We want our own boundary-wire robotic lawn mower for family gardens up to 800 m². The buyer lays the wire once, sets the days on the machine itself (no phone) and then forgets about it. Plan for 30,000 a year. It's a 28 V lithium machine that should mow 80 minutes on a charge and then drive itself back to the dock. It lives outdoors all season, so IP45, and it should go home when it rains. Lawns aren't flat: it has to climb 35 %.

It has to fit our carton and pass under garden furniture: at most 650 mm long, 450 wide and 310 high, and no more than 11 kg so that one person can carry it. The cut should be at least 160 mm wide, and the owner must be able to set it by hand, without tools, from 25 to 50 mm at least. Families will have kids and pets around it. Keep the blade tips at least 90 mm in from the outer edge. It will run into trees and chairs all day and must notice and turn away. If it's lifted, or someone hits stop, the blades must stand still within 2 seconds, and after a stop it may only start again when a person deliberately restarts it. The robotic mower standard EN 50636-2-107 applies.

The dock is already fixed. It has two flat prongs, 64 mm apart and 6 mm thick, centred 100 mm above the ground, that reach 25 mm into the nose. It supplies 29.4 V at 1.5 A.

# The design

## What the lawn asks for

I size for a 9.1 kg machine, which weighs 89 N.

- **Slope.** 35 % is 19.3°. With rolling drag of 0.15, the push is 89 × (0.33 + 0.14) = 42 N. On two wheels of 103 mm radius that is 42 × 0.103 / 2 = 2.2 Nm each.
- **Energy.** Seven lithium cells give 25.2 V nominal and 29.4 V full, which suits the dock. At 3.5 Ah they hold 88 Wh, so 80 minutes allows 66 W on average. Cells of 2.9 Ah, in the same 18650 size, would allow only 55 W.
- **Area.** 0.345 m/s × 0.18 m × 80 min = 298 m² a charge before overlap. 800 m² therefore takes several charges.
- **Knocks.** 9.1 kg at 0.35 m/s carries 0.56 J.

## Layout: what carries, cuts and feels

| Question | Chosen | Rejected | Why |
|---|---|---|---|
| Front support | two casters, 210 apart | one in the middle | A caster sweeps 63 mm round its swivel. In the middle, 150 ahead of the disc, it would overlap the 100 mm guard by 13 mm. At the sides it clears it by 20 |
| Feeling a bump | whole shell floats on four sprung posts | fixed shell with a switch strip at the nose | A strip feels neither side knocks nor a lift |
| Cutting | disc with three swinging blades | rigid bar | A blade that meets a stone folds back, and the motor can stay small |
| Changing height | whole cutter slides | whole chassis rises | The wheels and their seals stay fixed |
| Sealing that slide | bellows | sliding ring round the 66 mm cup | About 9 N of weight lowers the cutter. Ring friction could hold it up |

The drive wheels stand at the rear, with the battery behind the axle. The disc lies 170 ahead of it.

## Wheels that climb 35 %

Each wheel has a bought 24 V brushless gearmotor, 169:1, rated 2.5 Nm at 32 rpm with a 4.5 Nm peak. The slope needs 2.2. A 6900 bearing in the moulded flange carries the shaft just outside the gearbox.

A 3 mm cross pin drives the hub. At 4.5 Nm its ends, about 7.5 mm from the axis, press with 4,500 / 15 = 300 N each. The pin's pocket is open toward the gearbox, so only about 5 × 1.5 = 7.5 mm² of plastic wraps each end. That is 40 MPa at the peak and 22 at the rated torque. That glass-filled PP carries this for life isn't shown: creep, fatigue and summer heat have to be worked out, and a longer pin fitted if they ask for it.

Grip is less certain. With about 70 % of the weight on these wheels, an estimate, the climb needs a grip coefficient of up to 42 / (0.7 × 84) = 0.7. Hence 24 lugs, 9 mm high.

## Blades, and keeping toes away from them

The cut is 180 mm. The skirts' plain face lies 196 mm from the centre line, so the tips lie 106 mm inside. With the shell pushed in by 6 mm, 100 remain.

A 50 W motor turns the disc directly at 3,000 rpm. Each 2.5 g blade pulls on its screw with 0.0025 × 0.072 × 314² = 18 N.

## Setting the height with one knob

A helical ramp under the knob lifts the motor cup 40 mm in 300°, with nine detents 5 mm apart. The lead is 48 mm a turn, so 12 N of load asks for 12 × 48 / 2π = 92 N mm before friction. The ball plunger, at 6 N or more on 50° flanks and 19.5 mm radius, holds at least 98 N mm. Friction helps, but jolts add load: if the height shifts on rough ground, the plunger must be stiffer.

The cup's 40 mm sleeves run on two 8 mm rods. The second rod stands in slots, so that moulding scatter in the pitch cannot jam it.

## A shell that moves, and what stops it

The shell floats 4.5 mm to any side, then 1.5 mm into rubber buffers. By estimate 25 N takes it there; the wheels push with 2 × 2.5 / 0.103 = 49 N. Magnets on the shell pass Hall sensors inside the sealed chassis, so no cable crosses for bumps.

Lifted, the shell rises 3 mm onto two keepers and the toe of the tail handle. The casters drop 12 mm. Sensors watch the casters and the handle.

The stop button opens a switch and frees the sprung rear lid, whose magnet holds a second contact closed. Either contact clears a latch that cuts and brakes all three motors. Restarting takes a shut lid and a start at the keypad.

If only the processor watched for lifts, a software fault could restart the blades after one. So the lift sensors also act without it: when any of them reports a lift for 0.5 s, a second latch on the main board holds the first one cleared until the lid has been opened and shut. In that wait the mower rolls 0.345 × 0.5 = 0.17 m, enough for a caster to cross a short hole, and 1.5 s remain for braking.

## Keeping water out

Tub and cover meet on a 5 mm foam cord in a 3.6 mm groove, squeezed by 28 %, with 14 screws. The console sits on a foam gasket, the drive and cutter shafts run in lip seals, and a membrane vent evens the pressure.

## Materials and processes at 30,000 a year

Moulds pay at this volume, and the many bosses and sockets rule out a thermoformed shell.

| Pieces | Material | Process | What it asks of the shape |
|---|---|---|---|
| Shell, surround, console, stop button, handle, wheel covers | ASA | injection moulded | 2.2 to 3.5 walls, draft, slides for side holes |
| Lids, nose panel | PC | injection moulded | polished faces, gates on hidden edges |
| Bumper, skirts | PP | injection moulded | bosses behind, no screws in sight |
| Tub, chassis cover, wheel cores, motor carrier, guard, hatch, bellows clamps, charge socket | PP-GF30 | injection moulded | 2.5 to 3 mm walls, ribs; carrier guides drilled afterwards |
| Drive flanges, disc, keepers | PA6-GF30 | injection moulded | ribs on flange and disc |
| Caster wheels | PA6 | injection moulded | two like halves of the mould |
| Height cam, knob, posts, caster bushes | acetal | injection moulded | hollow shafts |
| Tyres; ball sockets | TPE; TPU | moulded over the core; moulded | keys; undercuts that strip |
| Bellows, boots, buffers | EPDM | rubber moulded | 0.8 bellows wall |
| Disc hub | aluminium 6061-T6 | turned, drilled | pilot and bore in one setting |
| Blades | stainless 420 | stamped, hardened, ground | flat strip |
| Charge contacts | phosphor bronze | stamped, bent, nickel plated | even strip |
| Caster stems, springs | stainless 304 | bent, coiled | round wire |
| Gaskets | foam | die cut | flat outlines |
| Four boards | FR4 | etched, reflowed | few screws |

Bought: motors, battery and its socket, charge plug, display, keypad, switches, vents, seals, bearings, guide rods, pins, magnets and fasteners.

## Leads that have to move

The cutter lead has a loop for the 40 mm travel. The display lead's loop lets the cover be lifted. The charge lead crosses from shell to chassis through a sealed M8 plug under the tub.

## Building it and opening it again

1. Bellows, height cam, carrier and cutter go into the tub.
2. Drives, casters, main and tail boards and looms follow.
3. The cover arrives with sensor board, console, lid and stop button fitted, and is screwed down on its cord.
4. Knob and posts go on, then the finished shell snaps on; keepers and handle hold it.
5. Wheels and battery come last.

Blades change from below with one screw each. The battery comes out through a hatch with eight screws: slow, but sealed. The drive bearing is glued to its shaft, so a worn gearmotor is replaced with its flange.

## Check against the brief

- **800 m²:** to be tested; it takes several charges and depends on overlap.
- **80 minutes:** to be tested, and the tightest point. An estimated 11 W for driving and electronics leaves the cutter 3.5 Ah × 25.2 V / 1.33 h − 11 W = 55 W, with nothing kept for the drive home; 2.9 Ah cells would leave it 44. At its rated 2.5 A it draws 63 W, and the target is missed: 88 Wh / (63 + 11) W is 71 minutes. Only regular, light mowing will reach the target. If ordinary mowing takes the cutter more than 55 W less that reserve, the pack and its pocket in the tub must grow, which the model doesn't have; the rated load would need (63 + 11) W × 1.33 h / 25.2 V = 3.9 Ah, plus the drive home.
- **28 V class, dock:** met on voltage; each prong has over 9 mm of slot above and below it. Contact is not secure: the contacts press only 1.7 mm into the prong's path, so a nose 2 mm high doesn't charge, and one 6 mm low runs their tips against the prong. They must span more height, and then be tested on uneven ground.
- **35 % slope:** torque met, 2.2 of 2.5 Nm; grip on wet grass to be tested, and short of 0.7 the drive wheels need more weight or a coarser tread.
- **Size:** met, 567 × 396 × 277 mm of 650 × 450 × 310.
- **Mass:** met, 9.1 of 11 kg.
- **Cut:** met, 180 mm wide (160 asked), 20 to 60 mm high (25 to 50 asked), by hand.
- **Blade tips 90 mm inside:** met, 100 mm at worst. The price is an uncut strip of about 106 mm along walls.
- **Bumps and lifts noticed:** to be tested. On a steep slope the shell sags by an estimated 2 mm, which the bump threshold must ignore.
- **Blades still in 2 s:** to be tested.
- **Deliberate restart:** met by the latch after the stop button; after a lift the second latch demands it without the processor, to be tested. Whether its wait of 0.5 s can outlast a hole in the lawn and still let the blades stop within the 2 s is to be tested before its length is fixed.
- **Set on the machine:** met by keypad and display.
- **Finding the dock, and home in rain:** to be tested. Coils on the sensor board pick up the wire, and two pins sense rain.
- **IP45 and EN 50636-2-107:** to be tested.

design.py (build123d, millimetres) builds the pieces and their assembly, and ends with product, the parts list, where each made piece names the folder of its shop programs. Its other words: bodies: what moves as one, the first standing still; joins: how the copies of a body hold; joints: a tree, each at 0 in the pose drawn; after: joints that move first; holds_by: the pair that keeps a setting, or hand, or load; lifted: off the floor for this move; stops: copies that meet at the end of a range; loops: pins that close a linkage; followers: pushed along until they touch; rolls: how it runs on the floor; springs: their two ends; cables: drawn only; order: each copy with the way it comes from, and how far; show: about six seconds of the product at work; along: threaded on before the wire is fixed; flexes: a piece that bends as the hinge; bends: pressed aside as the other moves; yearly: how many are made in a year; spec: the ratings, loads, sizes and flows of such a product; turn: leaves its place by turning; drives: what moves each axis; tools: tool points with their payload. Part 1 of 4:

FILE: design.py
"""Boundary-wire robotic lawn mower, 28 V, 800 m2. The nose points to -y; the origin is on the ground under the drive axle."""
import math
from bisect import bisect
from functools import cache

from build123d import *


SHELL_WALL = 3.5
WALL = 3  # bumper and chassis
TRIM = 2.5  # surround, console and small housings
SKIN = 2.2  # lids, button and wheel covers
DRAFT = 1.5
RIB, RIB_DRAFT = 1.6, 0.6
SHUT_OFF = 3.5  # the lean of a notch's edge, where a mould's halves slide shut
SIDES = (-1, 1)

# Screws for plastics: (diameter, pilot hole, clearance hole, boss)
TINY = (2.2, 1.8, 2.5, 5)
SMALL = (2.9, 2.3, 3.4, 6.5)
LARGE = (3.9, 3.2, 4.5, 8.5)
STOUT = (6.3, 5.1, 6.8, 11.5)
SMALL_SHORT, SCREW_LONG, FLANGE_SCREW, STOUT_LONG = 9.5, 13, 6, 19  # lengths

# Shell
HEM = 30  # lower edge of skirts and bumper
SHELL_RIM, TAIL_RIM = 32, 75
WALL_DRAFT, SHELL_BLEND = 2, 4
SHELL_PLAN = (193.5, -417.5, 560, 72)  # at the hem: half width, nose, radius of the bow, radius of the corners
TAIL, TAIL_BOW, TAIL_CORNER = 144.5, 700, 95
# The shoulder: y, height of its crease, and how far the bevel runs in for each mm that it rises
SHOULDER = [(-420, 130, 0.77), (-402, 126, 0.77), (-385, 120, 0.76), (-360, 121, 0.76), (-335, 128, 0.75), (-315, 138, 0.75), (-273, 160, 0.75), (-225, 183, 0.85),
            (-173, 201, 1), (-116, 214, 1.1), (-50, 226, 1.1), (0, 231, 1.1), (45, 229, 0.9), (90, 225, 0.9), (125, 219, 0.9), (146, 216, 0.9)]
# The top: y; height of the ridge; x, z of the spine's edge, the flank's foot, the step's top and the step's foot; height at TOP_REACH
TOP_REACH, SPINE_BLEND = 200, (0.1, 0.3)  # the shares of spine and flank that the blend between them takes
TOP = [(-425, 164, 42, 162, 54, 150, 98, 141, 105, 139, 109),
       (-363, 193, 58, 189, 73, 171, 104, 165, 111, 163, 135),
       (-322, 213, 69, 206, 88, 184, 108, 180, 115, 178, 149),
       (-280, 231, 79, 221, 104, 198, 118, 194, 122, 191, 168),
       (-240, 243, 88, 232, 112, 212, 126, 208, 132, 202, 183),
       (-200, 251, 92, 241, 115, 223, 133, 218, 141, 210, 195),
       (-160, 255, 95, 247, 117, 232, 153, 222, 162, 213, 204),
       (-135, 256, 96, 249, 118, 236, 158, 227, 176, 216, 207),
       (-100, 257, 97, 251, 119, 240, 159, 231, 178, 221, 209),
       (-50, 257, 97, 252, 120, 244, 160, 235, 180, 225, 215),
       (0, 256, 97, 252, 120, 246, 160, 238, 180, 228, 218),
       (50, 255, 96, 251, 120, 247, 160, 240, 180, 232, 223),
       (100, 252, 94, 248, 120, 245, 160, 238, 180, 231, 223),
       (150, 246, 92, 242, 120, 239, 160, 232, 180, 225, 217)]
ARCH = [(-80, 25), (-106, 65), (-113, 105), (-112, 152), (-93, 186), (-61, 208), (28, 217), (75, 188), (108, 140), (113, 100), (100, 25)]  # y, z
ARCH_DEPTH = 147  # the arches end at this x
SIDE_CREASE = [(-108, 186, 183, -0.3), (-172, 150, 141, 1.8), (-252, 125, 116, 1.5), (-328, 99, 97, -0.3)]  # y, top, ridge, how far it stands out
SHELL_OPENING = [(85, 67), (85, -160), (70, -272), (42, -281), (0, -284)]  # under the surround
NOSE_NOTCH = [(58, 119), (73, 100), (73, 68), (92, 25)]  # x, z; behind the bumper
CUP = (9.5, 14.5)  # bore and outside of the sunk screw seats
SURROUND_SCREWS = [(95, -12, 241), (95, -105, 239), (93, -215, 225)]  # x, y and the height of the seat
PANEL_SCREWS = [(20, -384, 160)]
SHELL_SPRUE, SPRUE_PAD = (0, 72, 253.5), 7  # the sprue stands on a pad under the surround, which is the shell's highest face

# Bumper and skirts
BELT = 75  # their top edge
BUMPER_PLAN = (196.5, -424, 650, 76)
SEAM = -342  # between bumper and skirts
# Its top slopes from one outline at the nose to another inside the shell: x, z, and how far the corners are rounded off
BUMPER_FACE, FACE_Y = [(31, 118), (41, 116), (53, 113), (73, BELT)], -421.5
BUMPER_ROOT, ROOT_Y = [(38, 123, 4), (46, 136, 4), (66, 133, 9), (92, BELT, 6)], -407
BUMPER_DOME, BUMPER_BLEND = 0.68, 2  # the share of that slope which lies in its front half; the radius of its edge
BUMPER_STEP = (125, 157, 0.8)  # the slanted step: x at the belt, x at the hem, depth
SLOT = [(0, 116), (55, 115), (68, 97), (61, 87), (0, 85)]  # x, z
DIVIDER = 21
GRILLE = (66, 85, 66)  # half width at the top and at the hem, height of the top
GRILLE_RIBS, GRILLE_PITCH, GRILLE_RIB = 5, 27, 4.2
GRILLE_STEPS, GRILLE_BACK = [(-412, 49), (-401, 36)], -392  # y of each back wall, z of its lower edge
CHEEK = [(63, 68, 4), (112, 67, 10), (133, 45, 5), (114, 34, 11), (79, 31, 2)]  # the raised pad beside the grille: x, z, rounding
CHEEK_HIGH, CHEEK_BEVEL = 3.5, 4.3
BUMPER_SCREWS, PILOT_SKIN, BUMPER_PAD = [(106, 58), (128, 44)], 2.7, 3  # x, z; what is left before the pilot hole, and under the head
BUMPER_PLAY = 1  # round its screws and bosses, for the scatter of two large mouldings
SKIRT = (-87, -137)  # y of its rear end at the hem and at the belt
RELIEF = [(-106, 0), (-147, 23), (-191, 23), (-189, 6), (-210, 6), (-226, 23), (-266, 23), (-264, 6), (-285, 6), (-298, 23), (-327, 23), (-329, 0)]  # y, height over the hem
RELIEF_HIGH = 1.5
SKIRT_SCREWS, SKIRT_SCREW_HIGH = (-165, -243, -310), 12

# Nose panel
PANEL_FOOT, PANEL_SLOPE = (-414.5, 129.5), 52.5  # y, z of its lower edge, and its slope
PANEL = (30, 44, 78)  # half width at foot and top, length
PANEL_BOW, PANEL_TOE = 660, -415.7

# Surround and lids
SURROUND = [(0, 84), (80, 76), (100, 48), (109, -42), (113, -124), (105, -129), (108, -200), (102, -256), (44, -291), (0, -295)]
SURROUND_PROUD, SURROUND_GAP, SURROUND_SEAT = 0.4, 0.5, 2.3  # it is let into the shell: how far it stands over it, the seam round it, the depth of its seat
CROWN = [(-305, 221), (-280, 232), (-240, 246), (-200, 257), (-160, 265), (-100, 272), (-20, 272), (35, 267), (65, 260), (95, 249)]  # y, z of the ridge of the bow that spans its two creases
SURROUND_SPRUE = (0, -182, 209.5)  # on a pad under the knob's floor
HATCHWAY = (79, 62, -146)  # the console's opening: half width, rear, front
WELL_FLOOR, SHELF, SHELF_FRONT = 214, 236, -168  # under the front lid
# A lid: half widths at its root and tip, length, corner radius, bow, runs of the side and end bevels, height and rise of the top, its radius, depth of the rim
FRONT_LID = (74, 57, 119, 20, 260, 1.5, 2, 5.5, 2.2, 600, 4)
FRONT_LID_AT, FRONT_LID_TILT = (0, -160, 256.5), 12
REAR_LID = (68, 55, 108, 24, 260, 1.9, 3.3, 8.3, 0, 560, 13)
REAR_LID_AT, REAR_LID_TILT = (0, 0.5, 260), 3.2
BUTTON = (69, 67, 49.5, 9, 230, 1.7, 0.7, 7.5, 0, 760, 36)
BUTTON_AT = (0, 3, 261)
STOP_PAD = (85, 28, 33, 277)  # width, length, y, top
LID_BLEND = 2.5
FINGER_NOTCH = (44, 12)  # diameter, and how far its centre lies beyond the tip
PIN, PIN_LONG, PIN_SHORT = 3, 80, 12  # hinge pins
HINGE_HIGH, EAR, EAR_X, HEEL = 8, 4.5, 28, 14.5  # axis over its shelf, radius and place of the ears, reach of the front lid's stop
FRONT_HINGE, FRONT_OPEN = (-153, SHELF + HINGE_HIGH), 95
CATCH, CATCH_AT = (8, 3), (40, -100)  # the two magnets that keep the front lid shut, and their place on it
SADDLE_X, HEEL_PAD = 35, (23, 37, -138.5)  # the pad under a heel: from and to in x, rear edge

# Drive wheels
WHEEL_R, TREAD_R, RIM_R, COVER_R = 103, 94, 88, 84
WHEEL_X, WHEEL_W = 156, 35  # inner face, width
LUGS, LUG_ROOT, LUG_TIP = 24, 5.5, 2.2
DISH = [(20, 5.5), (31, -6.5), (40, -5), (64, -12), (81.5, 0)]  # the cover from its conical hub to its rim: radius, height over the tyre's side
SPOKES, SPOKE_TURN, SPOKE_FACET = 5, 3, 35  # count, the first one's angle, the lean of their flanks
SPOKE = [(41, 8.5, -2), (58, 12.5, -1.5), (80, 18, -4)]  # a wedge's crest: radius, half width, height
COVER_BLEND = 2.5
COVER_GATE = COVER_R + 0.1  # a flat on the barb keeps the gate's scar off the tyre
RIM_TOP = WHEEL_W - 5  # where the core's rim ends
HUB = (-4, 20)  # from and to along the axle
CROSS_PIN = (3, 20, -1)  # diameter, length, place along the axle

# Wheel drives
AXLE, AXLE_PLAY = 10, 0.03  # 10 f7: the bearing slides on, and retaining compound holds it
GEARMOTOR = (42, 46, 46, 25, 17.5)  # diameter, lengths of gear and motor, pilot, radius of its four M3 holes
DRIVE_PAD, DRIVE_BOLTS = 128, [(28.5, angle) for angle in (30, 150, 270)]  # x of the tub's pad; radius and angle of its screws
DRIVE_FLANGE = (3.5, 5, 19.5)  # thickness of the plate, height of the bearing's shoulder, length
DRIVE_BEARING, DRIVE_SEAL, SEAT_PRESS = (10, 22, 6), (10, 24, 7), 0.08  # 6900, a lip seal, and how tight a moulded seat is

# Chassis
ROOT_BLEND = 1.5  # where a wall meets a floor or a flange
TUB, TUB_CORNER, CHASSIS_BLEND = [(120, 100), (120, -250), (85, -282), (85, -345)], 22, 4  # half of the wall's outline at the rim
RIM, FLOOR, BAY_FLOOR, BAY_FRONT = 138, 95, 63, -28  # heights of the rim and of the two undersides; front of the drive bay
FLANGE, CORD, GROOVE = 8.5, 5, (5.8, 3.6)
RIM_SCREWS = [(60, 111.5), (131.5, 55), (131.5, -55), (131.5, -148), (131.5, -215), (96.5, -296), (42, -356.5)]
RIM_PINS, RIM_PIN, RIM_PIN_HOLE = [(131.5, -102)], 4, 4.5  # they locate the cover, in a hole and a slot
ROOF, HUMP_TOP = 165, 200
HUMP = (86, -268, 73)  # half width, front, rear
GASKET, GASKET_FREE = 1, 1.5  # foam, squeezed and as cut
LARGE_STOP, SMALL_STOP = 7.2, 6  # collars round the screws, which stop the squeeze
BATTERY, BATTERY_Y = (129, 28, 67), 52
BATTERY_BOX = (66.7, 16.2, 131)  # half sizes at its mouth, height of its roof; 1 mm round the pack at the roof
BATTERY_GRIP, BATTERY_PAD = (11, 29, 18), (60, 16, 4)  # half sizes and depth of the finger recess; the foam that holds the pack against the roof
BATTERY_PLUG, BATTERY_SOCKET_AT, BATTERY_SOCKET_EAR = (11, 6, 10), (45, BATTERY_Y, 143), 12.5  # the pack plugs itself in as it is pushed home
BATTERY_POLES, POLE = [(3.2, 0), (0, 0), (-3.2, 0)], 1.8  # plus, minus, thermistor
HATCH, HATCH_SCREWS = (79, 37.5), [(x, BATTERY_Y + side * 26.5) for x in (30, 70) for side in SIDES]
HATCH_SEAL = (7, 3, 2)  # the gasket's width, and its thickness as cut and squeezed
MAIN_SWITCH_AT, MAIN_SWITCH_HOLE = (99, 56), 20.2
INLET_AT, INLET_HOLE, VENT_AT, VENT = (0, -322), 10.2, (-102, -80), 10  # the hole takes an M8 panel socket, IEC 61076-2-104
INLET_PLUG, INLET_PLUG_Z, CABLE_GUIDE = (19, 24), FLOOR + 3.5, (100, -182)  # the plug's lengths before and after its bend

# Boards: size, place of the underside, screws, and the places of their plugs
BOARD = 1.6
MAIN_BOARD, MAIN_BOARD_AT, MAIN_BOARD_SCREWS = (170, 76), (0, -71, FLOOR + 13), [(80, -33), (80, 33)]
MAIN_BOARD_RESTS = [(8, 23), (8, -27)]
MAIN_PLUGS = {"right": (-55, 31), "battery": (0, 31), "left": (55, 31), "cutter": (-45, -31), "charge": (-78, 0), "sensor": (60, -31), "display": (25, -31), "tail": (77, -12)}
SENSOR_BOARD, SENSOR_BOARD_AT, SENSOR_BOARD_SCREWS = (159, 36), (0, -308, ROOF - 10), [(60, -13), (60, 13)]
SENSOR_PLUGS, HALL_X, DROP_X = {"main": (0, 12)}, 25, 77  # the Hall sensors for bumps, and those beside the casters
TAIL_BOARD, TAIL_BOARD_AT, TAIL_BOARD_SCREWS = (50, 20), (0, 85.5, 117.7), [(20, 0)]
TAIL_PLUGS, TAIL_HALL_Y = {"main": (0, -4.5)}, 7.5
DISPLAY_BOARD, DISPLAY_BOARD_AT, DISPLAY_BOARD_SCREWS = (90, 34), (0, -30, 236), [(40.5, -12.5), (40.5, 12.5)]
DISPLAY_PLUGS = {"main": (-16, 0), "keypad": (0, 12), "display": (0, -12), "stop": (-30, 0), "rain": (30, 0)}

# Casters
CASTERS, CASTER_R, CASTER_W, TRAIL = [(-105, -320), (105, -320)], 38, 30, 25
STEM, STEM_BEND, SLEEVE_FOOT = 8, 10, 106
DROP, STEM_MAGNET, CLIP = 12, (20, 5), (15, 1.3)  # a lifted caster falls so far, and takes its ring magnet away from the sensor; the clip under that ends the fall
STEM_MAGNET_Z = RIM + 1 + DROP + CLIP[1]
STEM_PATH = [(0, 0, STEM_MAGNET_Z + STEM_MAGNET[1] + 4), (0, 0, 83), (33, 6, 72), (33, TRAIL, CASTER_R), (-17.4, TRAIL, CASTER_R)]
CAP_GRIP, SHIM = 4, (8.1, 12, 1)  # how far the stem reaches into a push-on cap; bore, outside, thickness
BUSH, BUSH_FLANGE = (8.3, 10, 10), (15, 1)  # least bore, outside, length; pressed in, it still lets the stem fall by its own weight
CASTER_BEARING, CASTER_HUB = (8, 22, 7), 24  # 608
THRUST_PIN = (2.5, 14, SLEEVE_FOOT - 3.85)  # diameter, length, height

# Shell posts
POSTS = [(-138, -180, RIM + WALL), (138, -180, RIM + WALL), (-103, 25, ROOF), (103, 25, ROOF)]  # x, y, height of the seat
ROOF_GATE = 153.4  # a flat on the left post's lug takes the cover's gate
BOOT, BOOT_BOSS = (23, 13, 3), 7.5  # diameter, height, floor; height of the boss that it is screwed down on
POST_SPRING = (19, 3, 30)  # outside, wire, length
BALL, BALL_HIGH, POST_FLANGE = 10, 55, 19
SOCKET = (14.6, 8, 4)  # diameter, height of its seat, how far it reaches below the ball's centre
BUMP, SWAY = 6, 7  # degrees that a post leans: 5 mm at the shell
MAGNETS, MAGNET, MAGNET_Z = [(side * (HALL_X + 6), SENSOR_BOARD_AT[1] - 8) for side in SIDES], (10, 5), ROOF + 4  # beside their sensors, where the field changes most

# The shell's stops. In front, a peg on each side hangs in a ring of the tub, with a rubber buffer round it and a keeper under the ring
FLOAT, RISE, SINK = 4.5, 3, 2.5  # the shell's free travel to any side, up and down; a buffer gives 1.5 more
STOPS, STOP_RING = [(-161, -255), (161, -255)], 8  # height of the rings
BUFFER, KEEPER = 22.5, (15.5, 42)  # outside diameters; the keeper's sleeve and flange
KEEPER_Z = RIM - STOP_RING - RISE
# Behind, the handle's toe reaches between two cheeks and under a ledge of the tub, so that the handle carries the chassis itself
HANDLE, HANDLE_SCREWS = (60, 125), [(42, 116)]  # half width, y of its front; x, z
TOE, TOE_TOP, LEDGE = (19, 106, 111.5), RIM - GROOVE[1] - WALL - RISE, 118  # half width, y of its tip, z of its underside; y of the ledge's end
TOE_MAGNET_Z = TAIL_BOARD_AT[2] + BOARD + 0.7  # level with its sensor, which then reads nothing however the shell floats, until the tail is lifted

# Charging socket, behind the slot
SOCKET_SEAT, SOCKET_BACK, SOCKET_SCREWS = -412, -388, [(40, 77)]
CONTACT, CONTACT_AT, CONTACT_EYE = (0.5, 14, 24.5, 1.5), (32, -380, 113.2), 19.2  # thickness, width, foot, radius of its bends; it starts under the slot's ceiling
CONTACT_LEG, CONTACT_RAMP = (11.5, 18, 11), 42  # lengths and slope: level, down to the middle of the slot, and up again to lead the dock's prong in
CHARGE_LEAD, LEAD_GRIP = 4, (-382, 86.2)  # diameter; y, z of the fork that holds it

DECK, PANEL_DECK = 226, 246
CONSOLE, CONSOLE_FLANGE = (71, -122, 57), 10.5  # half width, front, rear
CONSOLE_SCREWS = [(26, -127), (76, -108), (76, -35), (76, 42), (26, 62)]  # on all four sides, so that the gasket is squeezed all round
CONSOLE_STEP, CONSOLE_RAIL, CONSOLE_BLEND = (68.5, -97, -20, 239), (68.5, -106, -68, 251), 1.2  # the ledge beside the rear lid: half width, from and to in y, top; its rail: x, from and to, top
LOOM_HOLE = (16, -30, 26)
REAR_HINGE, REAR_OPEN, REAR_EAR = (-111, DECK + HINGE_HIGH), 80, (-117, 238.5)  # y, z of the axis, and of the ears' corner
LID_SPRING, LID_SPRING_X = (1, 2.6, 13, 1.1), 10.5  # wire, radius, whole turns and pitch of the torsion spring on the rear lid's pin
LID_SPRING_LEGS = [(-35, 9.3), (28, 13)]  # slope and length of the leg on the deck, and of the one under the lid
BUTTON_HINGE, BUTTON_TURN, BUTTON_LUG_X, BUTTON_LUG = (9, 251), 9, 64, 3.2  # the pivot lies high, so that a slap from behind works it too
LATCH_Y, LATCH_Z, LATCH_HALF = 4.8, 265.5, 14
REED_AT, LID_MAGNET_AT = (27, -17), (17, -18, -10.5)  # the reed switch on the display board, and the magnet in the rear lid that closes it
STOP_SPRING, STOP_SPRING_AT, STOP_SPRING_TOP = (10, 0.9), (0, 33), 260  # outside and wire
SWITCH_AT, SWITCH, SWITCH_FREE, SWITCH_STROKE = (27, 28), (19.8, 6.4, 10.2), 12.8, 2.2  # case; the plunger's top over its foot
FINGER_Z = DECK + SWITCH_FREE + 1.4  # the button presses the plunger 1.8, and the switch opens at 0.8
LCD, LCD_AT, LCD_SCREWS, LCD_WINDOW = (80, 36), (0, -68, PANEL_DECK - TRIM - 8), [(37.5, -15.5), (37.5, 15.5)], (65, 16)  # a 1602 module
LCD_BACK = 10.5  # to the back of its interface board
KEYPAD, KEYPAD_Y, KEYPAD_SLOT_Y = (88, 82, 0.8), -47, -10
RAIN_PINS, SOUND_PORT = [(3, -116)], (-52, -30, 5)  # a drop bridges the pins; x, y and diameter of the buzzer's opening

# Cutter, drawn at the middle of its height
DISC_Y, CUT, CUT_CIRCLE, LIFT = -170, 40, 180, 20
BLADES, BLADE, BLADE_EYE, BLADE_HOLE, BLADE_EDGE = 3, (35, 18, 0.6), 8, 6.3, 20  # length, width, thickness; the eye's distance from the heel; angle of the edges
PIVOT_R = round(math.sqrt((CUT_CIRCLE / 2) ** 2 - (BLADE[1] / 2) ** 2) - BLADE[0] + BLADE_EYE, 1)
DISC_R, DISC_Z, DISC_BOLTS = 73, CUT + 1, 14
DISC_HUB, DISC_HUB_Z = (38, 5, 18, 13, 12, 2.5), CUT + 11  # diameter and height of flange, boss and pilot
CUTTER_SHAFT, SHAFT_FLAT, SET_SCREW_HIGH, END_THREAD = 8, 3.5, 9.2, 12  # the shaft's end, in the hub: an end screw draws the hub against the shaft's shoulder
CUTTER_SEAL, END_WASHER = (10, 18, 4), (4.3, 12, 1)  # a lip seal in the guard, on the shaft above that shoulder
INSERT = (5.6, 6.3, 8.1)  # an M4 heat-set insert: hole, knurl, length
CUTTER_MOTOR = (52, 62, 22, 18)  # diameter, length, pilot, radius of its four M4 holes
MOTOR_SEAL, SEAL_GROOVE = (44, 2), (2.6, 1.5)  # bore and cord of the O-ring under the motor; width and depth
GUARD_R, GUARD_GATE = 100, 99.75  # a flat on its rim takes the gate
CARRIER, CARRIER_FOOT, CARRIER_TOP, LEAD_NOTCH = 66, CUT + 30, 168, 148
WELL, WELL_TOP, WELL_BORE = 104, 128, 71  # the bellows' well in the tub, and the hole in its roof
BELLOWS, BELLOWS_GRIP = (0.8, 35.3, 47.6, 5), 0.99  # wall, inner and outer radius, folds; 2 N stretch it to the lowest cut, and the cutter weighs 9 N
BELLOWS_LIP, BELLOWS_FLANGE = (28.5, 1.2), (51, 2)  # radius and thickness of the lip under the carrier and of the flange under the roof, with its bead; each is squeezed by a quarter
BELLOWS_BEAD = (1, 0.8)  # width and height; it runs from screw to screw and round each one's collar
CLAMP, CLAMP_SCREWS = (38.5, 7), (45.5, 65)  # two half rings: inner radius and height; radius and spacing of their screws, which are driven from inside the tub
CLAMP_Z = WELL_TOP - WALL - 0.75 * BELLOWS_FLANGE[1]
GUIDES, GUIDE, GUIDE_BORE, GUIDE_SLEEVE = [(-64, -190), (64, -190)], (8, 100), 8.3, 40
GUIDE_Z, GUIDE_FLOAT = FLOOR + 2, 0.7  # the second rod stands in slots, and finds the carrier's pitch by so much each way

# Height knob and its helical cam
KNOB_Y, KNOB, KNOB_Z, KNOB_TURN, KNOB_STEPS = -232, (42, 17), 214.3, 150, 9
TURRET, TURRET_TOP, TURRET_GAP = 60, 214, 8
CAM, CAM_LEAD = (18, 22), 2 * LIFT * 180 / KNOB_TURN  # inner and outer radius of the ramp; rise in a turn
CAM_SHAFT = [(17, 189.7), (14, 215.2), (10, 226)]  # diameter and top of each step
SEAL_LEAD_IN = (1.6, 20)  # length and angle of the taper that leads the O-ring onto the journal
CAM_FLAT, FOLLOWER, FOLLOWER_Z = 4, 4, 158  # the follower's thickness, and the height of its nose's centre
DETENT_R, PLUNGER, PEG = 19.5, (6, 7, 5, 1.5), (13, 5)  # diameter, length, ball, stroke; the stop's radius and width


def both(places):
    """Each place on the right and on the left."""
    return [(side * p[0], *p[1:]) for p in places for side in SIDES]


def mirrored(half):
    """A closed outline from its half at x >= 0."""
    return [*half, *[(-x, *rest) for x, *rest in half[::-1] if x]]


def between(table, at):
    """A table's row at any place, on curves that pass through its rows and never overshoot them."""
    rates = [[(v - u) / (b[0] - a[0]) for u, v in zip(a, b)] for a, b in zip(table, table[1:])]
    slopes = [rates[0], *([2 * p * q / (p + q) if p * q > 0 else 0 for p, q in zip(a, b)] for a, b in zip(rates, rates[1:])), rates[-1]]
    k = min(max(bisect([row[0] for row in table], at) - 1, 0), len(table) - 2)
    h = table[k + 1][0] - table[k][0]
    t = (at - table[k][0]) / h
    return [(1 + 2 * t) * (1 - t) ** 2 * a + t * (1 - t) ** 2 * h * p + t * t * (3 - 2 * t) * b + t * t * (t - 1) * h * q
            for a, b, p, q in zip(table[k], table[k + 1], slopes[k], slopes[k + 1])]


def stations(table, count):
    return [table[0][0] + (table[-1][0] - table[0][0]) * k / (count - 1) for k in range(count)]


def lean(height, angle=DRAFT):
    return abs(height) * math.tan(math.radians(angle))


def polar(r, angle):
    return r * math.cos(math.radians(angle)), r * math.sin(math.radians(angle))


def outline(points, radius=0, grow=0):
    """A face through the points, with rounded corners."""
    face = Face(Wire.make_polygon(points))
    face = face if face.normal_at().Z > 0 else -face
    if grow:
        face = Face(face.outer_wire().offset_2d(grow, kind=Kind.INTERSECTION))
    return face.fillet_2d(radius, face.vertices()) if radius else face


def rounded(points, pattern):
    """A wire through the points, rounded off in the proportions of the pattern, whose corners are x, z and how far the rounding reaches along each side."""
    toward = lambda k, n: points[k] + (points[n] - points[k]) * pattern[k][2] / math.dist(pattern[k][:2], pattern[n][:2])
    edges = []
    for k, at in enumerate(points):
        before, after = k - 1, (k + 1) % len(points)
        if pattern[k][2]:
            edges.append(Edge.make_bezier(toward(k, before), at, toward(k, after)))
        edges.append(Edge.make_line(toward(k, after), toward(after, k)))
    return Wire(edges)


def panel(x0, x1, y0, y1, radius=0):
    return outline([(x0, y0), (x1, y0), (x1, y1), (x0, y1)], radius)


def bar(a, b, width):
    """A strip from a to b."""
    a, b = Vector(a), Vector(b)
    n = (b - a).normalized().cross(Vector(0, 0, width / 2))
    return outline([a + n, b + n, b - n, a - n])


def block(x0, x1, y0, y1, z0, z1):
    return Solid.make_box(x1 - x0, y1 - y0, z1 - z0, Plane((x0, y0, z0)))


def drafted(face, root, tip, angle=DRAFT):
    """The face, lying at height root, drawn out to height tip; it narrows on the way."""
    face, way = face if face.normal_at().Z > 0 else -face, (0, 0, abs(tip - root))
    prism = Solid.extrude_taper(face, way, angle) if angle else Solid.extrude(face, way)
    return Pos(0, 0, root) * (prism if (prism.center().Z > 0) == (tip > root) else prism.mirror(Plane.XY))


def studs(places, root, tip, d, angle=RIB_DRAFT):
    """Round bosses or core pins from height root to height tip, d across at the tip."""
    planes = [Plane((p[0], p[1], root), z_dir=(0, 0, tip - root)) for p in places]
    if not angle:
        return [Solid.make_cylinder(d / 2, abs(tip - root), plane) for plane in planes]
    return [Solid.make_cone(d / 2 + lean(tip - root, angle), d / 2, abs(tip - root), plane) for plane in planes]


def holes(places, mouth, floor, d):
    return studs(places, mouth, floor, d, 0)


def slot(at, mouth, floor, d, play):
    """A hole that is longer along x, by play each way."""
    with BuildSketch() as sketch:
        with Locations(at[:2]):
            SlotCenterToCenter(2 * play, d)
    return drafted(sketch.face(), mouth, floor, 0)


def rod(a, b, d):
    way = Vector(b) - Vector(a)
    return Solid.make_cylinder(d / 2, way.length, Plane(a, z_dir=way))


def ribs(lines, root, tip, width=RIB):
    """Ribs along the lines, width thick at the tip."""
    return [drafted(bar(a, b, width + 2 * lean(tip - root, RIB_DRAFT)), root, tip, RIB_DRAFT) for a, b in lines]


def turned(profile):
    """The outline (r, z) turned about z."""
    return Solid.revolve(Face(Wire.make_polygon([(r, 0, z) for r, z in profile])), 360, Axis.Z)


def across(points, x0, x1):
    """The outline (y, z) drawn along x."""
    return Solid.extrude(Face(Wire.make_polygon([(x0, y, z) for y, z in points])), (x1 - x0, 0, 0))


def from_nose(solid):
    """Turns what was drawn over x, z with its height toward the nose into place."""
    return Plane.XZ.location * solid


def facing(at, way):
    """The place of a screw whose head looks along way."""
    return Plane(at, z_dir=way).location


# ---------------------------------------------------------------- the floating shell

def plan(sizes, inset=0):
    half, nose, bow, corner = sizes
    with BuildSketch() as sketch:
        Rectangle(2 * (half - inset), 1000)
        with Locations((0, nose + bow)):
            Circle(bow - inset, mode=Mode.INTERSECT)
        with Locations((0, TAIL - TAIL_BOW)):
            Circle(TAIL_BOW - inset, mode=Mode.INTERSECT)
        corners = lambda: [v for v in sketch.vertices() if abs(abs(v.X) - half + inset) < 0.01]
        fillet([v for v in corners() if v.Y > 0], TAIL_CORNER - inset)
        fillet([v for v in corners() if v.Y < 0], corner - inset)
    return sketch.face()


def wall_x(z):
    return SHELL_PLAN[0] - lean(z - HEM, WALL_DRAFT)


def bow_y(sizes, x, z, inset=0):
    """Where the nose's wall stands at x, z."""
    half, nose, bow, corner = sizes
    inset += lean(z - HEM, WALL_DRAFT)
    centre = nose + bow - math.sqrt((bow - corner) ** 2 - (half - corner) ** 2)
    if abs(x) / (bow - inset) < (half - corner) / (bow - corner):
        return nose + bow - math.sqrt((bow - inset) ** 2 - x * x)
    return centre - math.sqrt((corner - inset) ** 2 - (abs(x) - half + corner) ** 2)


@cache
def walls(sizes, inset=0, foot=HEM, top=270):
    return drafted(plan(sizes, inset - (HEM - foot) * math.tan(math.radians(WALL_DRAFT))), foot, top, WALL_DRAFT)


@cache
def bevel(inset=0, count=48, out=8, reach=56):
    """All that lies under the bevel which runs round the shoulder, in a nose half and a tail half."""
    rings = [[], [], [], []]
    for end in SIDES:
        half = (plan(SHELL_PLAN) & block(-300, 300, 300 * end - 300, 300 * end + 300, -1, 1)).face()
        edge = Wire([e for e in half.edges() if abs(e.center().Y) > 1])
        lower, upper = [], []
        for k in range(count + 1):
            at, way = edge.position_at(k / count), edge.tangent_at(k / count)
            inward = Vector(-way.Y, way.X) if Vector(-way.Y, way.X).dot(at) < 0 else Vector(way.Y, -way.X)
            _, z, run = between(SHOULDER, at.Y + inward.Y * 4)
            crease = at + inward * lean(z - HEM, WALL_DRAFT) + Vector(0, 0, z - inset * math.hypot(1, run) / run)
            lower.append(crease - inward * out - Vector(0, 0, out / run))
            upper.append(crease + inward * reach + Vector(0, 0, reach / run))
        for ring, points in zip(rings, ([(p.X, p.Y, 0) for p in lower], lower, upper, [(p.X, p.Y, 330) for p in upper])):
            ring.append(Edge.make_spline([Vector(p) for p in points], parameters=list(range(count + 1))))
    return Solid.make_loft([Wire(ring) for ring in rings], ruled=True)


def arched(y, ridge, half, flank=1):
    """A section at y: one bow over the ridge, blended into the flanks; then straight from point to point of the half (x, z), or bowed where a third number gives the rise."""
    up, down = SPINE_BLEND
    apex = Vector(0, y, (2 * ridge - (1 - up) * half[0][1]) / (1 + up))
    edges, ends = [], []
    for side in SIDES:
        edge, *points = [Vector(side * x, y, z) for x, z, *_ in [*half, (half[-1][0], 0)]]
        points.insert(0, edge + (points[0] - edge) * down / flank)
        ends.append((edge + (apex - edge) * up, points[-1]))
        edges.append(Edge.make_bezier(ends[-1][0], edge, points[0]))
        for p, q, (_, _, *rise) in zip(points, points[1:], [*half[1:], half[0]]):
            edges.append(Edge.make_bezier(p, (p + q) / 2 + Vector(0, 0, 2 * rise[0]), q) if rise else Edge.make_line(p, q))
    (a, b), (c, d) = ends
    return Wire([Edge.make_bezier(a, apex, c), *edges, Edge.make_line(b, d)])


def top_row(y, inset):
    """The ridge's height at y, and the x, z of each crease and of the wing's end, so far under the skin."""
    _, ridge, *row, outer = between(TOP, y)
    down = inset * (1 + 0.06 * min(abs(y) / 200, 1))
    half = [(x - inset * 0.3, z - down + inset * 0.05) for x, z in zip(row[::2], row[1::2])]
    return ridge - down, [*half, (TOP_REACH, outer - down * 1.06, (TOP_REACH - row[-2]) ** 2 / 4000)]


@cache
def top(inset=0):
    """All that lies under the spine, flanks, decks, steps and wings."""
    return Solid.make_loft([arched(y, *top_row(y, inset)) for y in stations(TOP, 36)])


def spine(inset, crowned=False):
    """All that lies under the spine and its flanks where the surround lies; crowned, the spine has the surround's higher bow."""
    sections = []
    for y in stations(CROWN, 26):
        ridge, (edge, foot, *_) = top_row(y, inset)
        rise = between(CROWN, y)[1] - between(TOP, y)[1] - SURROUND_PROUD if crowned else 0
        sections.append(arched(y, ridge + rise, [edge, (1.5 * foot[0] - edge[0] / 2, 1.5 * foot[1] - edge[1] / 2)], 1.5))
    return Solid.make_loft(sections)


@cache
def shell_body(inset=0):
    with BuildPart() as body:
        add(walls(SHELL_PLAN, inset, SHELL_RIM - 4 * inset))
        add(top(inset), mode=Mode.INTERSECT)
        add(bevel(inset), mode=Mode.INTERSECT)
    return body.part.solid()


def side_crease(side):
    return Solid.make_loft([Wire.make_polygon([(side * (wall_x(z) + out), y, z) for z, out in ((high + 1, -0.35), (ridge, proud), (BELT + 1, -0.35), (BELT + 1, -1.5), (high + 1, -1.5))])
                            for y, high, ridge, proud in SIDE_CREASE], ruled=True)


def arch_outline():
    points = [(0, y, z) for y, z in ARCH]
    return Face(Wire([Edge.make_spline(points[:6]), Edge.make_line(points[5], points[6]), Edge.make_spline(points[6:]), Edge.make_line(points[-1], points[0])]))


def arch(side):
    return Solid.extrude(Pos(side * ARCH_DEPTH, 0, 0) * arch_outline(), (side * 80, 0, 0))


def under_rim():
    """What lies below the shell's rim, which rises behind the wheels."""
    return across([(-600, -50), (-600, SHELL_RIM), (-20, SHELL_RIM), (20, TAIL_RIM), (300, TAIL_RIM), (300, -50)], -300, 300)


def nose_notch():
    return from_nose(drafted(outline(mirrored(NOSE_NOTCH), 3), 430, 395, 1))


def skirt_place(side):
    """Origin on the shell's wall at the hem; x runs along the mower, y up the wall and z out of it."""
    return Plane((side * SHELL_PLAN[0], 0, HEM), x_dir=(0, side, 0), z_dir=(side * polar(1, WALL_DRAFT)[0], 0, polar(1, WALL_DRAFT)[1])).location


def skirt_holes(side):
    high = HEM + SKIRT_SCREW_HIGH
    return [rod((side * (wall_x(high) + 2), y, high), (side * (wall_x(high) - SHELL_WALL - 1), y, high), SMALL[3] + 0.3) for y in SKIRT_SCREWS]


def pad_y(x, z):
    """The face that a bumper screw's head bears on."""
    return bow_y(BUMPER_PLAN, x, z) + PILOT_SKIN + 0.6 + SMALL_SHORT


def bumper_holes():
    """Each has a counterbore that seats the bumper's boss."""
    return [rod((x, bow_y(SHELL_PLAN, x, z) - 3, z), (x, pad_y(x, z) + end, z), d) for x, z in both(BUMPER_SCREWS) for end, d in ((1, SMALL[0] + BUMPER_PLAY), (-BUMPER_PAD, SMALL[3] + BUMPER_PLAY))]


def handle_seat(x, z):
    """The face that a handle screw's head bears on."""
    return TAIL - TAIL_BOW + math.sqrt((TAIL_BOW - lean(z - HEM, WALL_DRAFT)) ** 2 - x * x) - 0.6


def handle_holes():
    return [rod((x, TAIL + 1, z), (x, handle_seat(x, z) - deep, z), d) for x, z in both(HANDLE_SCREWS) for deep, d in ((SHELL_WALL + 1, LARGE[2]), (0, LARGE[3]))]


def cup_bores():
    return [s for x, y, z in both(SURROUND_SCREWS + PANEL_SCREWS) for s in studs([(x, y)], z + 30, z, CUP[0], 1)]


def shell_opening():
    return drafted(outline(mirrored(SHELL_OPENING), 14), 262, 205, RIB_DRAFT)


def surround_seat(wall=0):
    """The hollow that the surround is let into, or with a wall under it."""
    return drafted(surround_outline(SURROUND_GAP + wall), 190, 265, 0) - spine(SURROUND_SEAT + wall)


def make_shell():
    with BuildPart() as inside:  # seats, sockets and pads
        for x, y, z in both(SURROUND_SCREWS + PANEL_SCREWS):
            add(studs([(x, y)], z + 30, z - TRIM, CUP[1], 1))
        for x, y, z in POSTS:
            add(studs([(x, y)], z + BALL_HIGH + 50, z + BALL_HIGH - SOCKET[2], SOCKET[0] + 4))
            add(studs([(x, y)], z + BALL_HIGH - SOCKET[2], z + BALL_HIGH + SOCKET[1] - SOCKET[2], SOCKET[0], 0), mode=Mode.SUBTRACT)
            add(studs([(x, y)], z + BALL_HIGH, z + BALL_HIGH + 50, SOCKET[0] - 2.4), mode=Mode.SUBTRACT)
        add(studs(MAGNETS, MAGNET_Z + 50, MAGNET_Z, MAGNET[0] + 3.6))
        add(holes(MAGNETS, MAGNET_Z, MAGNET_Z + MAGNET[1], MAGNET[0] + 0.15), mode=Mode.SUBTRACT)
        add(studs(MAGNETS, MAGNET_Z, MAGNET_Z + 50, MAGNET[0] - 2.2), mode=Mode.SUBTRACT)
        for x, z in both(BUMPER_SCREWS):
            grow = lean(150 - z, RIB_DRAFT)
            add(drafted(panel(x - 3.2 - grow, x + 3.2 + grow, pad_y(x, z) - 14, pad_y(x, z) + grow), 150, SHELL_RIM, RIB_DRAFT))
        add([*studs(STOPS, 200, KEEPER_Z, STOUT[3]), *ribs([((x, y), (side * SHELL_PLAN[0], y + way * 24)) for (x, y), side in zip(STOPS, SIDES) for way in SIDES], 200, RIM + SINK)])
        add(studs(STOPS, KEEPER_Z, 200, STOUT[1] - 0.7, 0.3), mode=Mode.SUBTRACT)
    with BuildPart() as room:
        add(shell_body(SHELL_WALL))
        add(surround_seat(SHELL_WALL), mode=Mode.SUBTRACT)
        add(inside.part, mode=Mode.SUBTRACT)
    with BuildPart() as shell:
        add(shell_body())
        creases = [e for e in shell.edges() if all(v.Z > BELT for v in e.vertices())]
        fillet([e for e in creases if all(v.Y < SHOULDER[-4][0] - 2 for v in e.vertices())], SHELL_BLEND)
        add([side_crease(side) for side in SIDES])
        add(surround_seat(), mode=Mode.SUBTRACT)
        (_, y, z), half = SHELL_SPRUE, SPRUE_PAD / 2
        add(drafted(panel(-half, half, y - half, y + half), z - SHELL_WALL, z, 5))
        add(room.part, mode=Mode.SUBTRACT)
        add([arch(-1), arch(1), under_rim(), nose_notch(), shell_opening(), *cup_bores()], mode=Mode.SUBTRACT)
        add([rod((x, y, z + 1), (x, y, z - 4), SMALL[2]) for x, y, z in both(SURROUND_SCREWS + PANEL_SCREWS)], mode=Mode.SUBTRACT)
        add([*skirt_holes(-1), *skirt_holes(1), *bumper_holes(), *handle_holes()], mode=Mode.SUBTRACT)
    return shell.part


def handle_body(inset=0):
    """The grip and its toe, drawn toward the nose from behind the tail's wall."""
    half, front = HANDLE
    wide, tip, under = TOE
    grow = lean(TAIL - front, RIB_DRAFT)
    with BuildPart() as body:
        add(drafted(panel(inset - half, half - inset, TAIL_RIM + inset, TOE_TOP + WALL - inset, 8 - inset), -TAIL, -front - inset, RIB_DRAFT))
        fillet(body.edges().group_by(Axis.Z)[-1], 4 - inset)
        add(drafted(panel(inset - wide - grow, wide + grow - inset, under - grow + inset, TOE_TOP + grow - inset, 3.5 - inset), -front - 5, -tip - inset, RIB_DRAFT))
    return from_nose(body.part.solid())


def make_handle():
    """It lines the tail's rim, where the hand takes hold."""
    seat = -TOE[1] - TRIM
    with BuildPart() as handle:
        add(handle_body())
        add(handle_body(TRIM), mode=Mode.SUBTRACT)
        add([from_nose(s) for s in [*studs(both(HANDLE_SCREWS), -HANDLE[1] - 1, -TAIL, LARGE[3]), *ribs([((x, 110), (x, 130)) for x, in both([(MAGNET[0] / 2 + 1,)])], seat + 1, seat - MAGNET[1]),
                                    *ribs([((x, TAIL_RIM + 1), (x, TOE_TOP + WALL - 1)) for x, in both([(TOE[0] + 6,)])], -HANDLE[1] - 1, -TAIL)]])
        add([from_nose(s) for s in holes(both(HANDLE_SCREWS), -TAIL, -HANDLE[1], LARGE[1])], mode=Mode.SUBTRACT)
        add(handle_body(), mode=Mode.INTERSECT)
        add(walls(SHELL_PLAN, SHELL_WALL, HEM, 140), mode=Mode.INTERSECT)
    return handle.part


def make_keeper():
    """Its flange's top lies on z = 0."""
    sleeve, flange = KEEPER
    high = RIM + SINK - 0.3 - KEEPER_Z
    with BuildPart() as keeper:
        add([*studs([(0, 0)], 0, -WALL, flange, DRAFT), *studs([(0, 0)], 0, high, sleeve)])
        add([*studs([(0, 0)], high, 0, STOUT[3] + 0.1), *studs([(0, 0)], high, high - 0.6, STOUT[3] + 0.2, 45), *holes([(0, 0)], 0, -WALL, STOUT[2])], mode=Mode.SUBTRACT)
    return keeper.part


def make_bump_buffer():
    """It is stretched onto the keeper's sleeve."""
    return ring(KEEPER[0] - 0.2, BUFFER, 0, RIM + SINK - 0.5 - KEEPER_Z, 0.5)


def bumper_profile(inset=0):
    """What lies under the bumper's top: the ledge along the belt, the domed horns and the valley between them."""
    sections, ends = [], [(215, BELT, 0), (215, 10, 0)]
    face, root = mirrored(BUMPER_FACE + ends), mirrored(BUMPER_ROOT + ends)
    for y, share in ((BUMPER_PLAN[1] - 4, 0), (FACE_Y, 0), ((FACE_Y + ROOT_Y) / 2, BUMPER_DOME), (ROOT_Y, 1), (SEAM + 2 * inset, 1)):
        up = lean(y - BUMPER_PLAN[1] + 4, 1) - 0.5 - inset
        points = [Vector(a[0], y, a[1] + up) * (1 - share) + Vector(b[0], y, b[1] + up) * share for a, b in zip(face, root)]
        sections.append(rounded([p + Vector(math.copysign(inset, p.X) * (0.4 if abs(p.X) < 50 else -0.8), 0) for p in points], root))
    return Solid.make_loft(sections[1:4]) + [Solid.make_loft(sections[:2], ruled=True), Solid.make_loft(sections[3:], ruled=True)]


def grille_recess(grow=0):
    """The stepped recess in which the ribs stand."""
    half, foot, high = GRILLE
    flare = (foot - half) / (high - HEM)
    tops = [high] + [z for _, z in GRILLE_STEPS]
    backs = [y + grow for y, _ in GRILLE_STEPS] + [GRILLE_BACK if grow else GRILLE_BACK + 1]
    return [from_nose(drafted(outline(mirrored([(half + flare * (high - z) + grow * 1.1 - k * 0.6, z + grow), (foot + flare * 10 + grow * 1.1 - k * 0.6, HEM - 10)])), 426, -y, 1))
            for k, (z, y) in enumerate(zip(tops, backs))]


def slot_outline(grow=0):
    return outline(mirrored(SLOT), 4 + grow, grow)


def grille_rib(x):
    front, high = bow_y(BUMPER_PLAN, x, GRILLE[2]) + 0.8, GRILLE[2] + 1
    (y1, z1), (y2, z2) = [(y + 1, z + 1) for y, z in GRILLE_STEPS]
    with BuildPart() as rib:
        with BuildSketch(Plane.YZ.offset(x)) as side:
            Polygon((front, high), (front, HEM + 0.5), (GRILLE_BACK, HEM), (GRILLE_BACK, z2), (y2, z2), (y2, z1), (y1, z1), (y1, high), align=None)
            fillet(side.vertices().group_by(Axis.X)[0].sort_by(Axis.Y)[0], 15)
        extrude(amount=GRILLE_RIB, both=True)
        add(from_nose(ribs([((x, 0), (x, 100))], -GRILLE_BACK - 1, -BUMPER_PLAN[1], GRILLE_RIB)[0]), mode=Mode.INTERSECT)
    return rib.part


def cheek(side):
    """The cheek's bevelled pad, on the plane that meets the bumper's face at three of its corners."""
    a, b, c = [Vector(side * x, bow_y(BUMPER_PLAN, x, z) - 0.4, z) for x, z, _ in CHEEK[:3]]
    normal = (b - a).cross(c - a)
    base = lambda p: a.Y - (normal.X * (p.X - a.X) + normal.Z * (p.Y - a.Z)) / normal.Y
    foot, sections = [Vector(side * x, z) for x, z, _ in CHEEK], []
    for out in (-0.8, CHEEK_HIGH + 2.4):
        corners = outline(foot, 0, -out * CHEEK_BEVEL / CHEEK_HIGH).vertices()
        points = [Vector(corners.sort_by_distance(p)[0]) for p in foot]
        sections.append(rounded([Vector(p.X, base(p) - out, p.Y) for p in points], CHEEK))
    return Solid.make_loft(sections, ruled=True)

def make_bumper():
    with BuildPart() as corners:
        for side in SIDES:
            step = outline([(side * BUMPER_STEP[0], BELT + 1), (side * BUMPER_STEP[1], HEM - 1), (side * 230, HEM - 1), (side * 230, BELT + 1)])
            add(from_nose(drafted(step, 430, -SEAM - 4, 0)))
        add(walls((BUMPER_PLAN[0] + 0.05, BUMPER_PLAN[1] + BUMPER_STEP[2] * 1.5, *BUMPER_PLAN[2:]), 0, HEM - 5, 140), mode=Mode.SUBTRACT)
    with BuildPart() as cheeks:
        for side in SIDES:
            add(cheek(side))
        add(walls(BUMPER_PLAN, -CHEEK_HIGH, HEM + 0.3, 140), mode=Mode.INTERSECT)
        add(walls(BUMPER_PLAN, 1, HEM - 5, 140), mode=Mode.SUBTRACT)
    with BuildPart() as room:
        add(walls(BUMPER_PLAN, WALL - 0.1, HEM - 5, 140))
        add(bumper_profile(WALL), mode=Mode.INTERSECT)
    with BuildPart() as backing:
        add(grille_recess(TRIM))
        for x, z in both(BUMPER_SCREWS):
            add(from_nose(studs([(x, z)], 425, BUMPER_PAD - pad_y(x, z), SMALL[3] - 0.2)[0]))
        add([from_nose(s) for s in [*studs(both(SOCKET_SCREWS), 425, -SOCKET_SEAT, SMALL[3]), drafted(slot_outline(2.3), 425, -SOCKET_SEAT, RIB_DRAFT)]])
    with BuildPart() as bumper:
        add(walls(BUMPER_PLAN, 0, HEM, 140))
        add(bumper_profile(), mode=Mode.INTERSECT)
        fillet([e for e in bumper.edges() if min(v.Z for v in e.vertices()) > BELT - 2 and abs((e @ 0.5).Y - bow_y(BUMPER_PLAN, (e @ 0.5).X, (e @ 0.5).Z)) < 0.1], BUMPER_BLEND)
        add([room.part, walls(SHELL_PLAN, -0.2, HEM - 5, 140)], mode=Mode.SUBTRACT)
        add(corners.part, mode=Mode.SUBTRACT)
        add(cheeks.part)
        add(Pos(0, WALL, 0) * cheeks.part - backing.part, mode=Mode.SUBTRACT)
        add(backing.part & walls(BUMPER_PLAN, WALL - 1, HEM, 140))
        add(grille_recess(), mode=Mode.SUBTRACT)
        add([grille_rib((k - GRILLE_RIBS // 2) * GRILLE_PITCH) for k in range(GRILLE_RIBS)])
        add(from_nose(drafted(slot_outline(), 425, 405, 1)), mode=Mode.SUBTRACT)
        pilots = zip(BUMPER_SCREWS + SOCKET_SCREWS, (PILOT_SKIN - CHEEK_HIGH, PILOT_SKIN, 1.5))  # the first reaches into the cheek's pad
        add([rod((x, bow_y(BUMPER_PLAN, x, z) + skin, z), (x, -380, z), SMALL[1]) for place, skin in pilots for x, z in both([place])], mode=Mode.SUBTRACT)
    return bumper.part


def make_left_skirt():
    high = BELT - HEM + 1
    with BuildPart() as skirt:
        add(drafted(outline([(SKIRT[0], 0), (SKIRT[1], high), (SEAM + 0.5, high), (SEAM + 0.5, 0)], 0.8), 0, WALL, 5))
        chamfer(skirt.edges().group_by(Axis.Z)[-1].sort_by(Axis.Y)[-1], 0.5)
        add(drafted(outline([(y, max(z, 0.9)) for y, z in RELIEF]), WALL, WALL + RELIEF_HIGH, 40))
        places = [(y, SKIRT_SCREW_HIGH) for y in SKIRT_SCREWS]
        add(studs(places, 0, 0.2 - SHELL_WALL, SMALL[3] - 0.3))
        add(holes(places, -SHELL_WALL, WALL + 0.2, SMALL[1]), mode=Mode.SUBTRACT)
    return skirt.part


def make_right_skirt():
    with BuildPart() as skirt:
        add(mirror(make_left_skirt(), Plane.YZ, mode=Mode.PRIVATE))
    return skirt.part


def panel_place():
    return Pos(0, *PANEL_FOOT) * Rot(PANEL_SLOPE, 0, 0)


def panel_barrel(height):
    return panel_place() * rod((0, -20, height - PANEL_BOW), (0, PANEL[2] + 20, height - PANEL_BOW), 2 * PANEL_BOW)


def make_nose_panel():
    foot, head, length = PANEL
    with BuildPart() as bosses:
        for x, y, z in both(PANEL_SCREWS):
            add(studs([(x, y)], z + 30, z, SMALL[3]))
            add(studs([(x, y)], z, z + 8.5, SMALL[1] - 0.1), mode=Mode.SUBTRACT)
        add(panel_barrel(1.5), mode=Mode.INTERSECT)
    with BuildPart() as plate:
        add(panel_place() * drafted(outline(mirrored([(foot, 0), (head, length)]), 2.5), -3, 4, 10))
        add(panel_barrel(0.4 + SKIN), mode=Mode.INTERSECT)
        add(panel_barrel(0.4), mode=Mode.SUBTRACT)
        add(bosses.part)
        add(block(-foot, foot, PANEL_TOE - 5, PANEL_TOE, 100, 150), mode=Mode.SUBTRACT)  # breaks the edge of its foot
    return plate.part


@cache
def crown(inset=0):
    """All that lies under the surround's top."""
    return spine(inset - SURROUND_PROUD, True)


def surround_outline(grow=0):
    """One curve across the front and one across the rear, and a jog in each side."""
    p = [Vector(x, y) for x, y in SURROUND]
    q = [Vector(-x, y) for x, y in SURROUND]
    front = Edge.make_three_point_arc(q[8], p[9], p[8])
    edges = [Edge.make_three_point_arc(q[1], p[0], p[1]), front]
    for side, way in ((p, front % 1), (q, -(front % 0))):
        edges += [Edge.make_line(*side[1:3]), Edge.make_three_point_arc(*side[2:5]), Edge.make_line(*side[4:6]), Edge.make_three_point_arc(*side[5:8]), Edge.make_tangent_arc(side[8], way, side[7])]
    face = Face(Wire(edges))
    face = face.fillet_2d(4, face.vertices().sort_by(Axis.Y)[4:])
    face = face.fillet_2d(12, face.vertices().sort_by(Axis.Y)[2:4])
    return Face(face.outer_wire().offset_2d(grow)) if grow else face


def lid_outline(sizes, side=0, end=0, root=0):
    """Its root lies on y = 0 and its tip toward -y; each edge is set in by so much."""
    wide, narrow, length, corner, bow = sizes[:5]
    half = lambda y: wide + (wide - narrow) * y / length - side
    tip = end - length + bow - math.sqrt(bow * bow - half(end - length) ** 2)
    corners = [(half(tip), tip), (half(-root), -root), (-half(-root), -root), (-half(tip), tip)]
    face = Face(Wire([*[Edge.make_line(a, b) for a, b in zip(corners, corners[1:])], Edge.make_three_point_arc(corners[3], (0, end - length), corners[0])]))
    return face.fillet_2d(max(corner - side / 2, 4), face.vertices().sort_by(Axis.Y)[:2])


def lid_body(sizes, inset=0):
    """A cap with an upright rim below z = 0, a bevel above it and a barrelled top."""
    side, end, high, rise, radius, rim = sizes[5:]
    peak, foot, knee = high + lean(sizes[2], rise) + 1, rim + inset, -0.6 * inset
    rows = [(-foot, inset - lean(foot), inset - lean(foot), inset - lean(foot)), (knee, inset, inset, inset), (knee + peak, inset + side * peak, inset + end * peak, inset + lean(peak))]
    with BuildPart() as body:
        add(Solid.make_loft([Pos(0, 0, z) * lid_outline(sizes, *edges).outer_wire() for z, *edges in rows], ruled=True))
        add(Pos(0, 0, high - inset) * Rot(-rise, 0, 0) * rod((0, 20, -radius), (0, -200, -radius), 2 * radius), mode=Mode.INTERSECT)
        if not inset:
            fillet([e for e in body.edges() if abs((e % 0.5).Z) < 0.15 and e.center().Z > -1 and e.center().Y < -2], LID_BLEND)
    return body.part.solid()


def front_lid_place():
    return Pos(*FRONT_LID_AT) * Rot(FRONT_LID_TILT, 0, 0)


def rear_lid_place():
    return Pos(*REAR_LID_AT) * Rot(REAR_LID_TILT, 0, 0)


def well_outline(grow=0):
    """The front lid's outline from above, with its gap, carried back to the console's opening."""
    wide, narrow, length, corner, bow = FRONT_LID[:5]
    sizes = (wide + 0.3, narrow, polar(length, FRONT_LID_TILT)[0], corner, bow)
    return Pos(0, FRONT_LID_AT[1], 0) * lid_outline(sizes, -1 - grow, -1 - grow, FRONT_LID_AT[1] - HATCHWAY[2] - 1 + grow)


def hatchway_outline(grow=0):
    half, rear, front = HATCHWAY
    face = panel(-half - grow, half + grow, front - grow, rear + grow)
    return face.fillet_2d(18 + grow, face.vertices().group_by(Axis.Y)[-1])


def well(grow=0):
    """The room under the front lid: the knob's floor, and the shelf that carries the hinge."""
    with BuildPart() as room:
        add(Solid.make_loft([Pos(0, 0, z) * well_outline(grow - lean(280 - z, RIB_DRAFT) + 0.35).outer_wire() for z in (WELL_FLOOR - grow, 280)], ruled=True))
        add(across([(SHELF_FRONT - 1 + grow, 200), (SHELF_FRONT + grow, SHELF - grow), (-100, SHELF - grow), (-100, 200)], -100, 100), mode=Mode.SUBTRACT)
    return room.part.solid()


def hinge_screws():
    return both([(SADDLE_X, FRONT_HINGE[0] + 4.8)])


def catch_place():
    """The face of the front lid's magnet."""
    return front_lid_place() * Pos(*CATCH_AT, -FRONT_LID[-1])


def catch_seat():
    """The face of the magnet that it meets."""
    return catch_place().position - Vector(0, 0, lean(CATCH[0] / 2 + 2.5, FRONT_LID_TILT))


def make_surround():
    with BuildPart() as inside:
        add(well(TRIM))
        add([drafted(hatchway_outline(TRIM), 280, SHELF - TRIM, RIB_DRAFT), *studs([SURROUND_SPRUE], WELL_FLOOR - 1, SURROUND_SPRUE[2], SPRUE_PAD, 5)])
        for x, y, z in both(SURROUND_SCREWS):
            add(studs([(x, y)], z + 30, z, SMALL[3]))
            add(holes([(x, y)], z, z + 9, SMALL[1]), mode=Mode.SUBTRACT)
    with BuildPart() as surround:
        add(crown())
        add(drafted(surround_outline(), 200, 280, 0), mode=Mode.INTERSECT)
        add(crown(TRIM) - inside.part, mode=Mode.SUBTRACT)
        add([well(), drafted(hatchway_outline(), 280, 230, RIB_DRAFT)], mode=Mode.SUBTRACT)
        add(studs([(0, KNOB_Y)], WELL_FLOOR + 1, WELL_FLOOR - 4, TURRET + 2 * TURRET_GAP), mode=Mode.SUBTRACT)
        x, y, z = catch_seat()  # the pillar of the lid's catch
        add(studs([(x, y)], WELL_FLOOR - 1, z, CATCH[0] + 3.5))
        add([*holes([(x, y)], z, z - CATCH[1], CATCH[0] + 0.15), *studs([(x, y)], z, WELL_FLOOR, CATCH[0] - 2)], mode=Mode.SUBTRACT)
        y, z = FRONT_HINGE  # saddles of the hinge pin, and the rests of the lid, shut and open
        end = PIN_LONG / 2 + 0.1
        inner, outer, rear = HEEL_PAD
        add([block(a, b, y, rear, SHELF - TRIM, SHELF) for a, b in ((inner, outer), (-outer, -inner))])
        add(ribs([((x, y - 4.5), (x, reach)) for x, reach in both([(inner + 1.3, rear - 0.5), (SADDLE_X - 1, rear - 0.5), (end + RIB / 2, y + 4.5)])], SHELF - 1, z + PIN / 2))
        add(studs(hinge_screws(), SHELF - TRIM, z + PIN / 2, SMALL[3]))
        add([rod((1 - end, y, z), (end - 1, y, z), PIN), block(1 - end, end - 1, y - PIN / 2, y + PIN / 2, z, z + 3)], mode=Mode.SUBTRACT)
        add(holes(hinge_screws(), z + 3, SHELF + 1, SMALL[1]), mode=Mode.SUBTRACT)
        add([rest - front_lid_place() * block(-80, 80, -130, 0, -FRONT_LID[-1], 30) for rest in ribs([((side * 34, -267), (side * 34, -276)) for side in SIDES], WELL_FLOOR - 1, 240)])
    return surround.part


def heel():
    """The corner of the front lid's ear that meets its pad when the lid is open."""
    y, z = polar(HEEL, FRONT_OPEN - math.degrees(math.asin(HINGE_HIGH / HEEL)))
    return FRONT_HINGE[0] + y, FRONT_HINGE[1] + z


def ears(place, hinge, way, root):
    """Two hinge ears for the lid that lies at place; they reach from the points root to the axis."""
    y, z = hinge
    with BuildPart() as pair:
        with BuildSketch(Plane(place.inverse() * Plane.YZ.location)):
            with BuildLine():
                CenterArc(hinge, EAR, 180, 180)
                Polyline((y + way * EAR, z), *root, (y - way * EAR, z))
            make_face()
            with Locations(hinge):
                Circle(PIN / 2 + 0.1, mode=Mode.SUBTRACT)
        extrude(amount=2 * EAR_X, both=True)
        add(ribs([((side * EAR_X, -130), (side * EAR_X, 20)) for side in SIDES], 8, -26, WALL - 0.2), mode=Mode.INTERSECT)
    return pair.part


def finger_notch():
    return studs([(0, -FRONT_LID[2] - FINGER_NOTCH[1])], 15, -10, FINGER_NOTCH[0], 14)[0]


def magnet_boss(at, size, root):
    """A hollow boss under a lid, with a magnet's pocket in its end."""
    return studs([at], root, at[2], size[0] + 3.2)[0] - [*holes([at], at[2], at[2] + size[1], size[0] + 0.15), *studs([at], at[2], root, size[0] - 1.5)]


def make_front_lid():
    with BuildPart() as lid:
        add(lid_body(FRONT_LID))
        add([lid_body(FRONT_LID, SKIN), finger_notch()], mode=Mode.SUBTRACT)
        add(ears(front_lid_place(), FRONT_HINGE, 1, [heel(), (-160.5, 257), (-162, 260.3), (-182, 256.3)]))
        add(magnet_boss((*CATCH_AT, -FRONT_LID[-1]), CATCH, 12) & lid_body(FRONT_LID, SKIN / 2))
    return lid.part


def make_rear_lid():
    tongue = across([(-0.5, LATCH_Z), (LATCH_Y, LATCH_Z), (LATCH_Y, LATCH_Z - 0.8), (1.5, LATCH_Z - 6.5), (-0.5, LATCH_Z - 6.5)], -LATCH_HALF, LATCH_HALF)  # the stop button holds it down
    with BuildPart() as lid:
        add(lid_body(REAR_LID))
        add(lid_body(REAR_LID, SKIN), mode=Mode.SUBTRACT)
        add([rear_lid_place().inverse() * tongue, ears(rear_lid_place(), REAR_HINGE, -1, [REAR_EAR, (-107, 246), (-105, 246), (-105, 241)])])
        add(magnet_boss(LID_MAGNET_AT, MAGNET, REAR_LID[7] - SKIN / 2))
    return lid.part
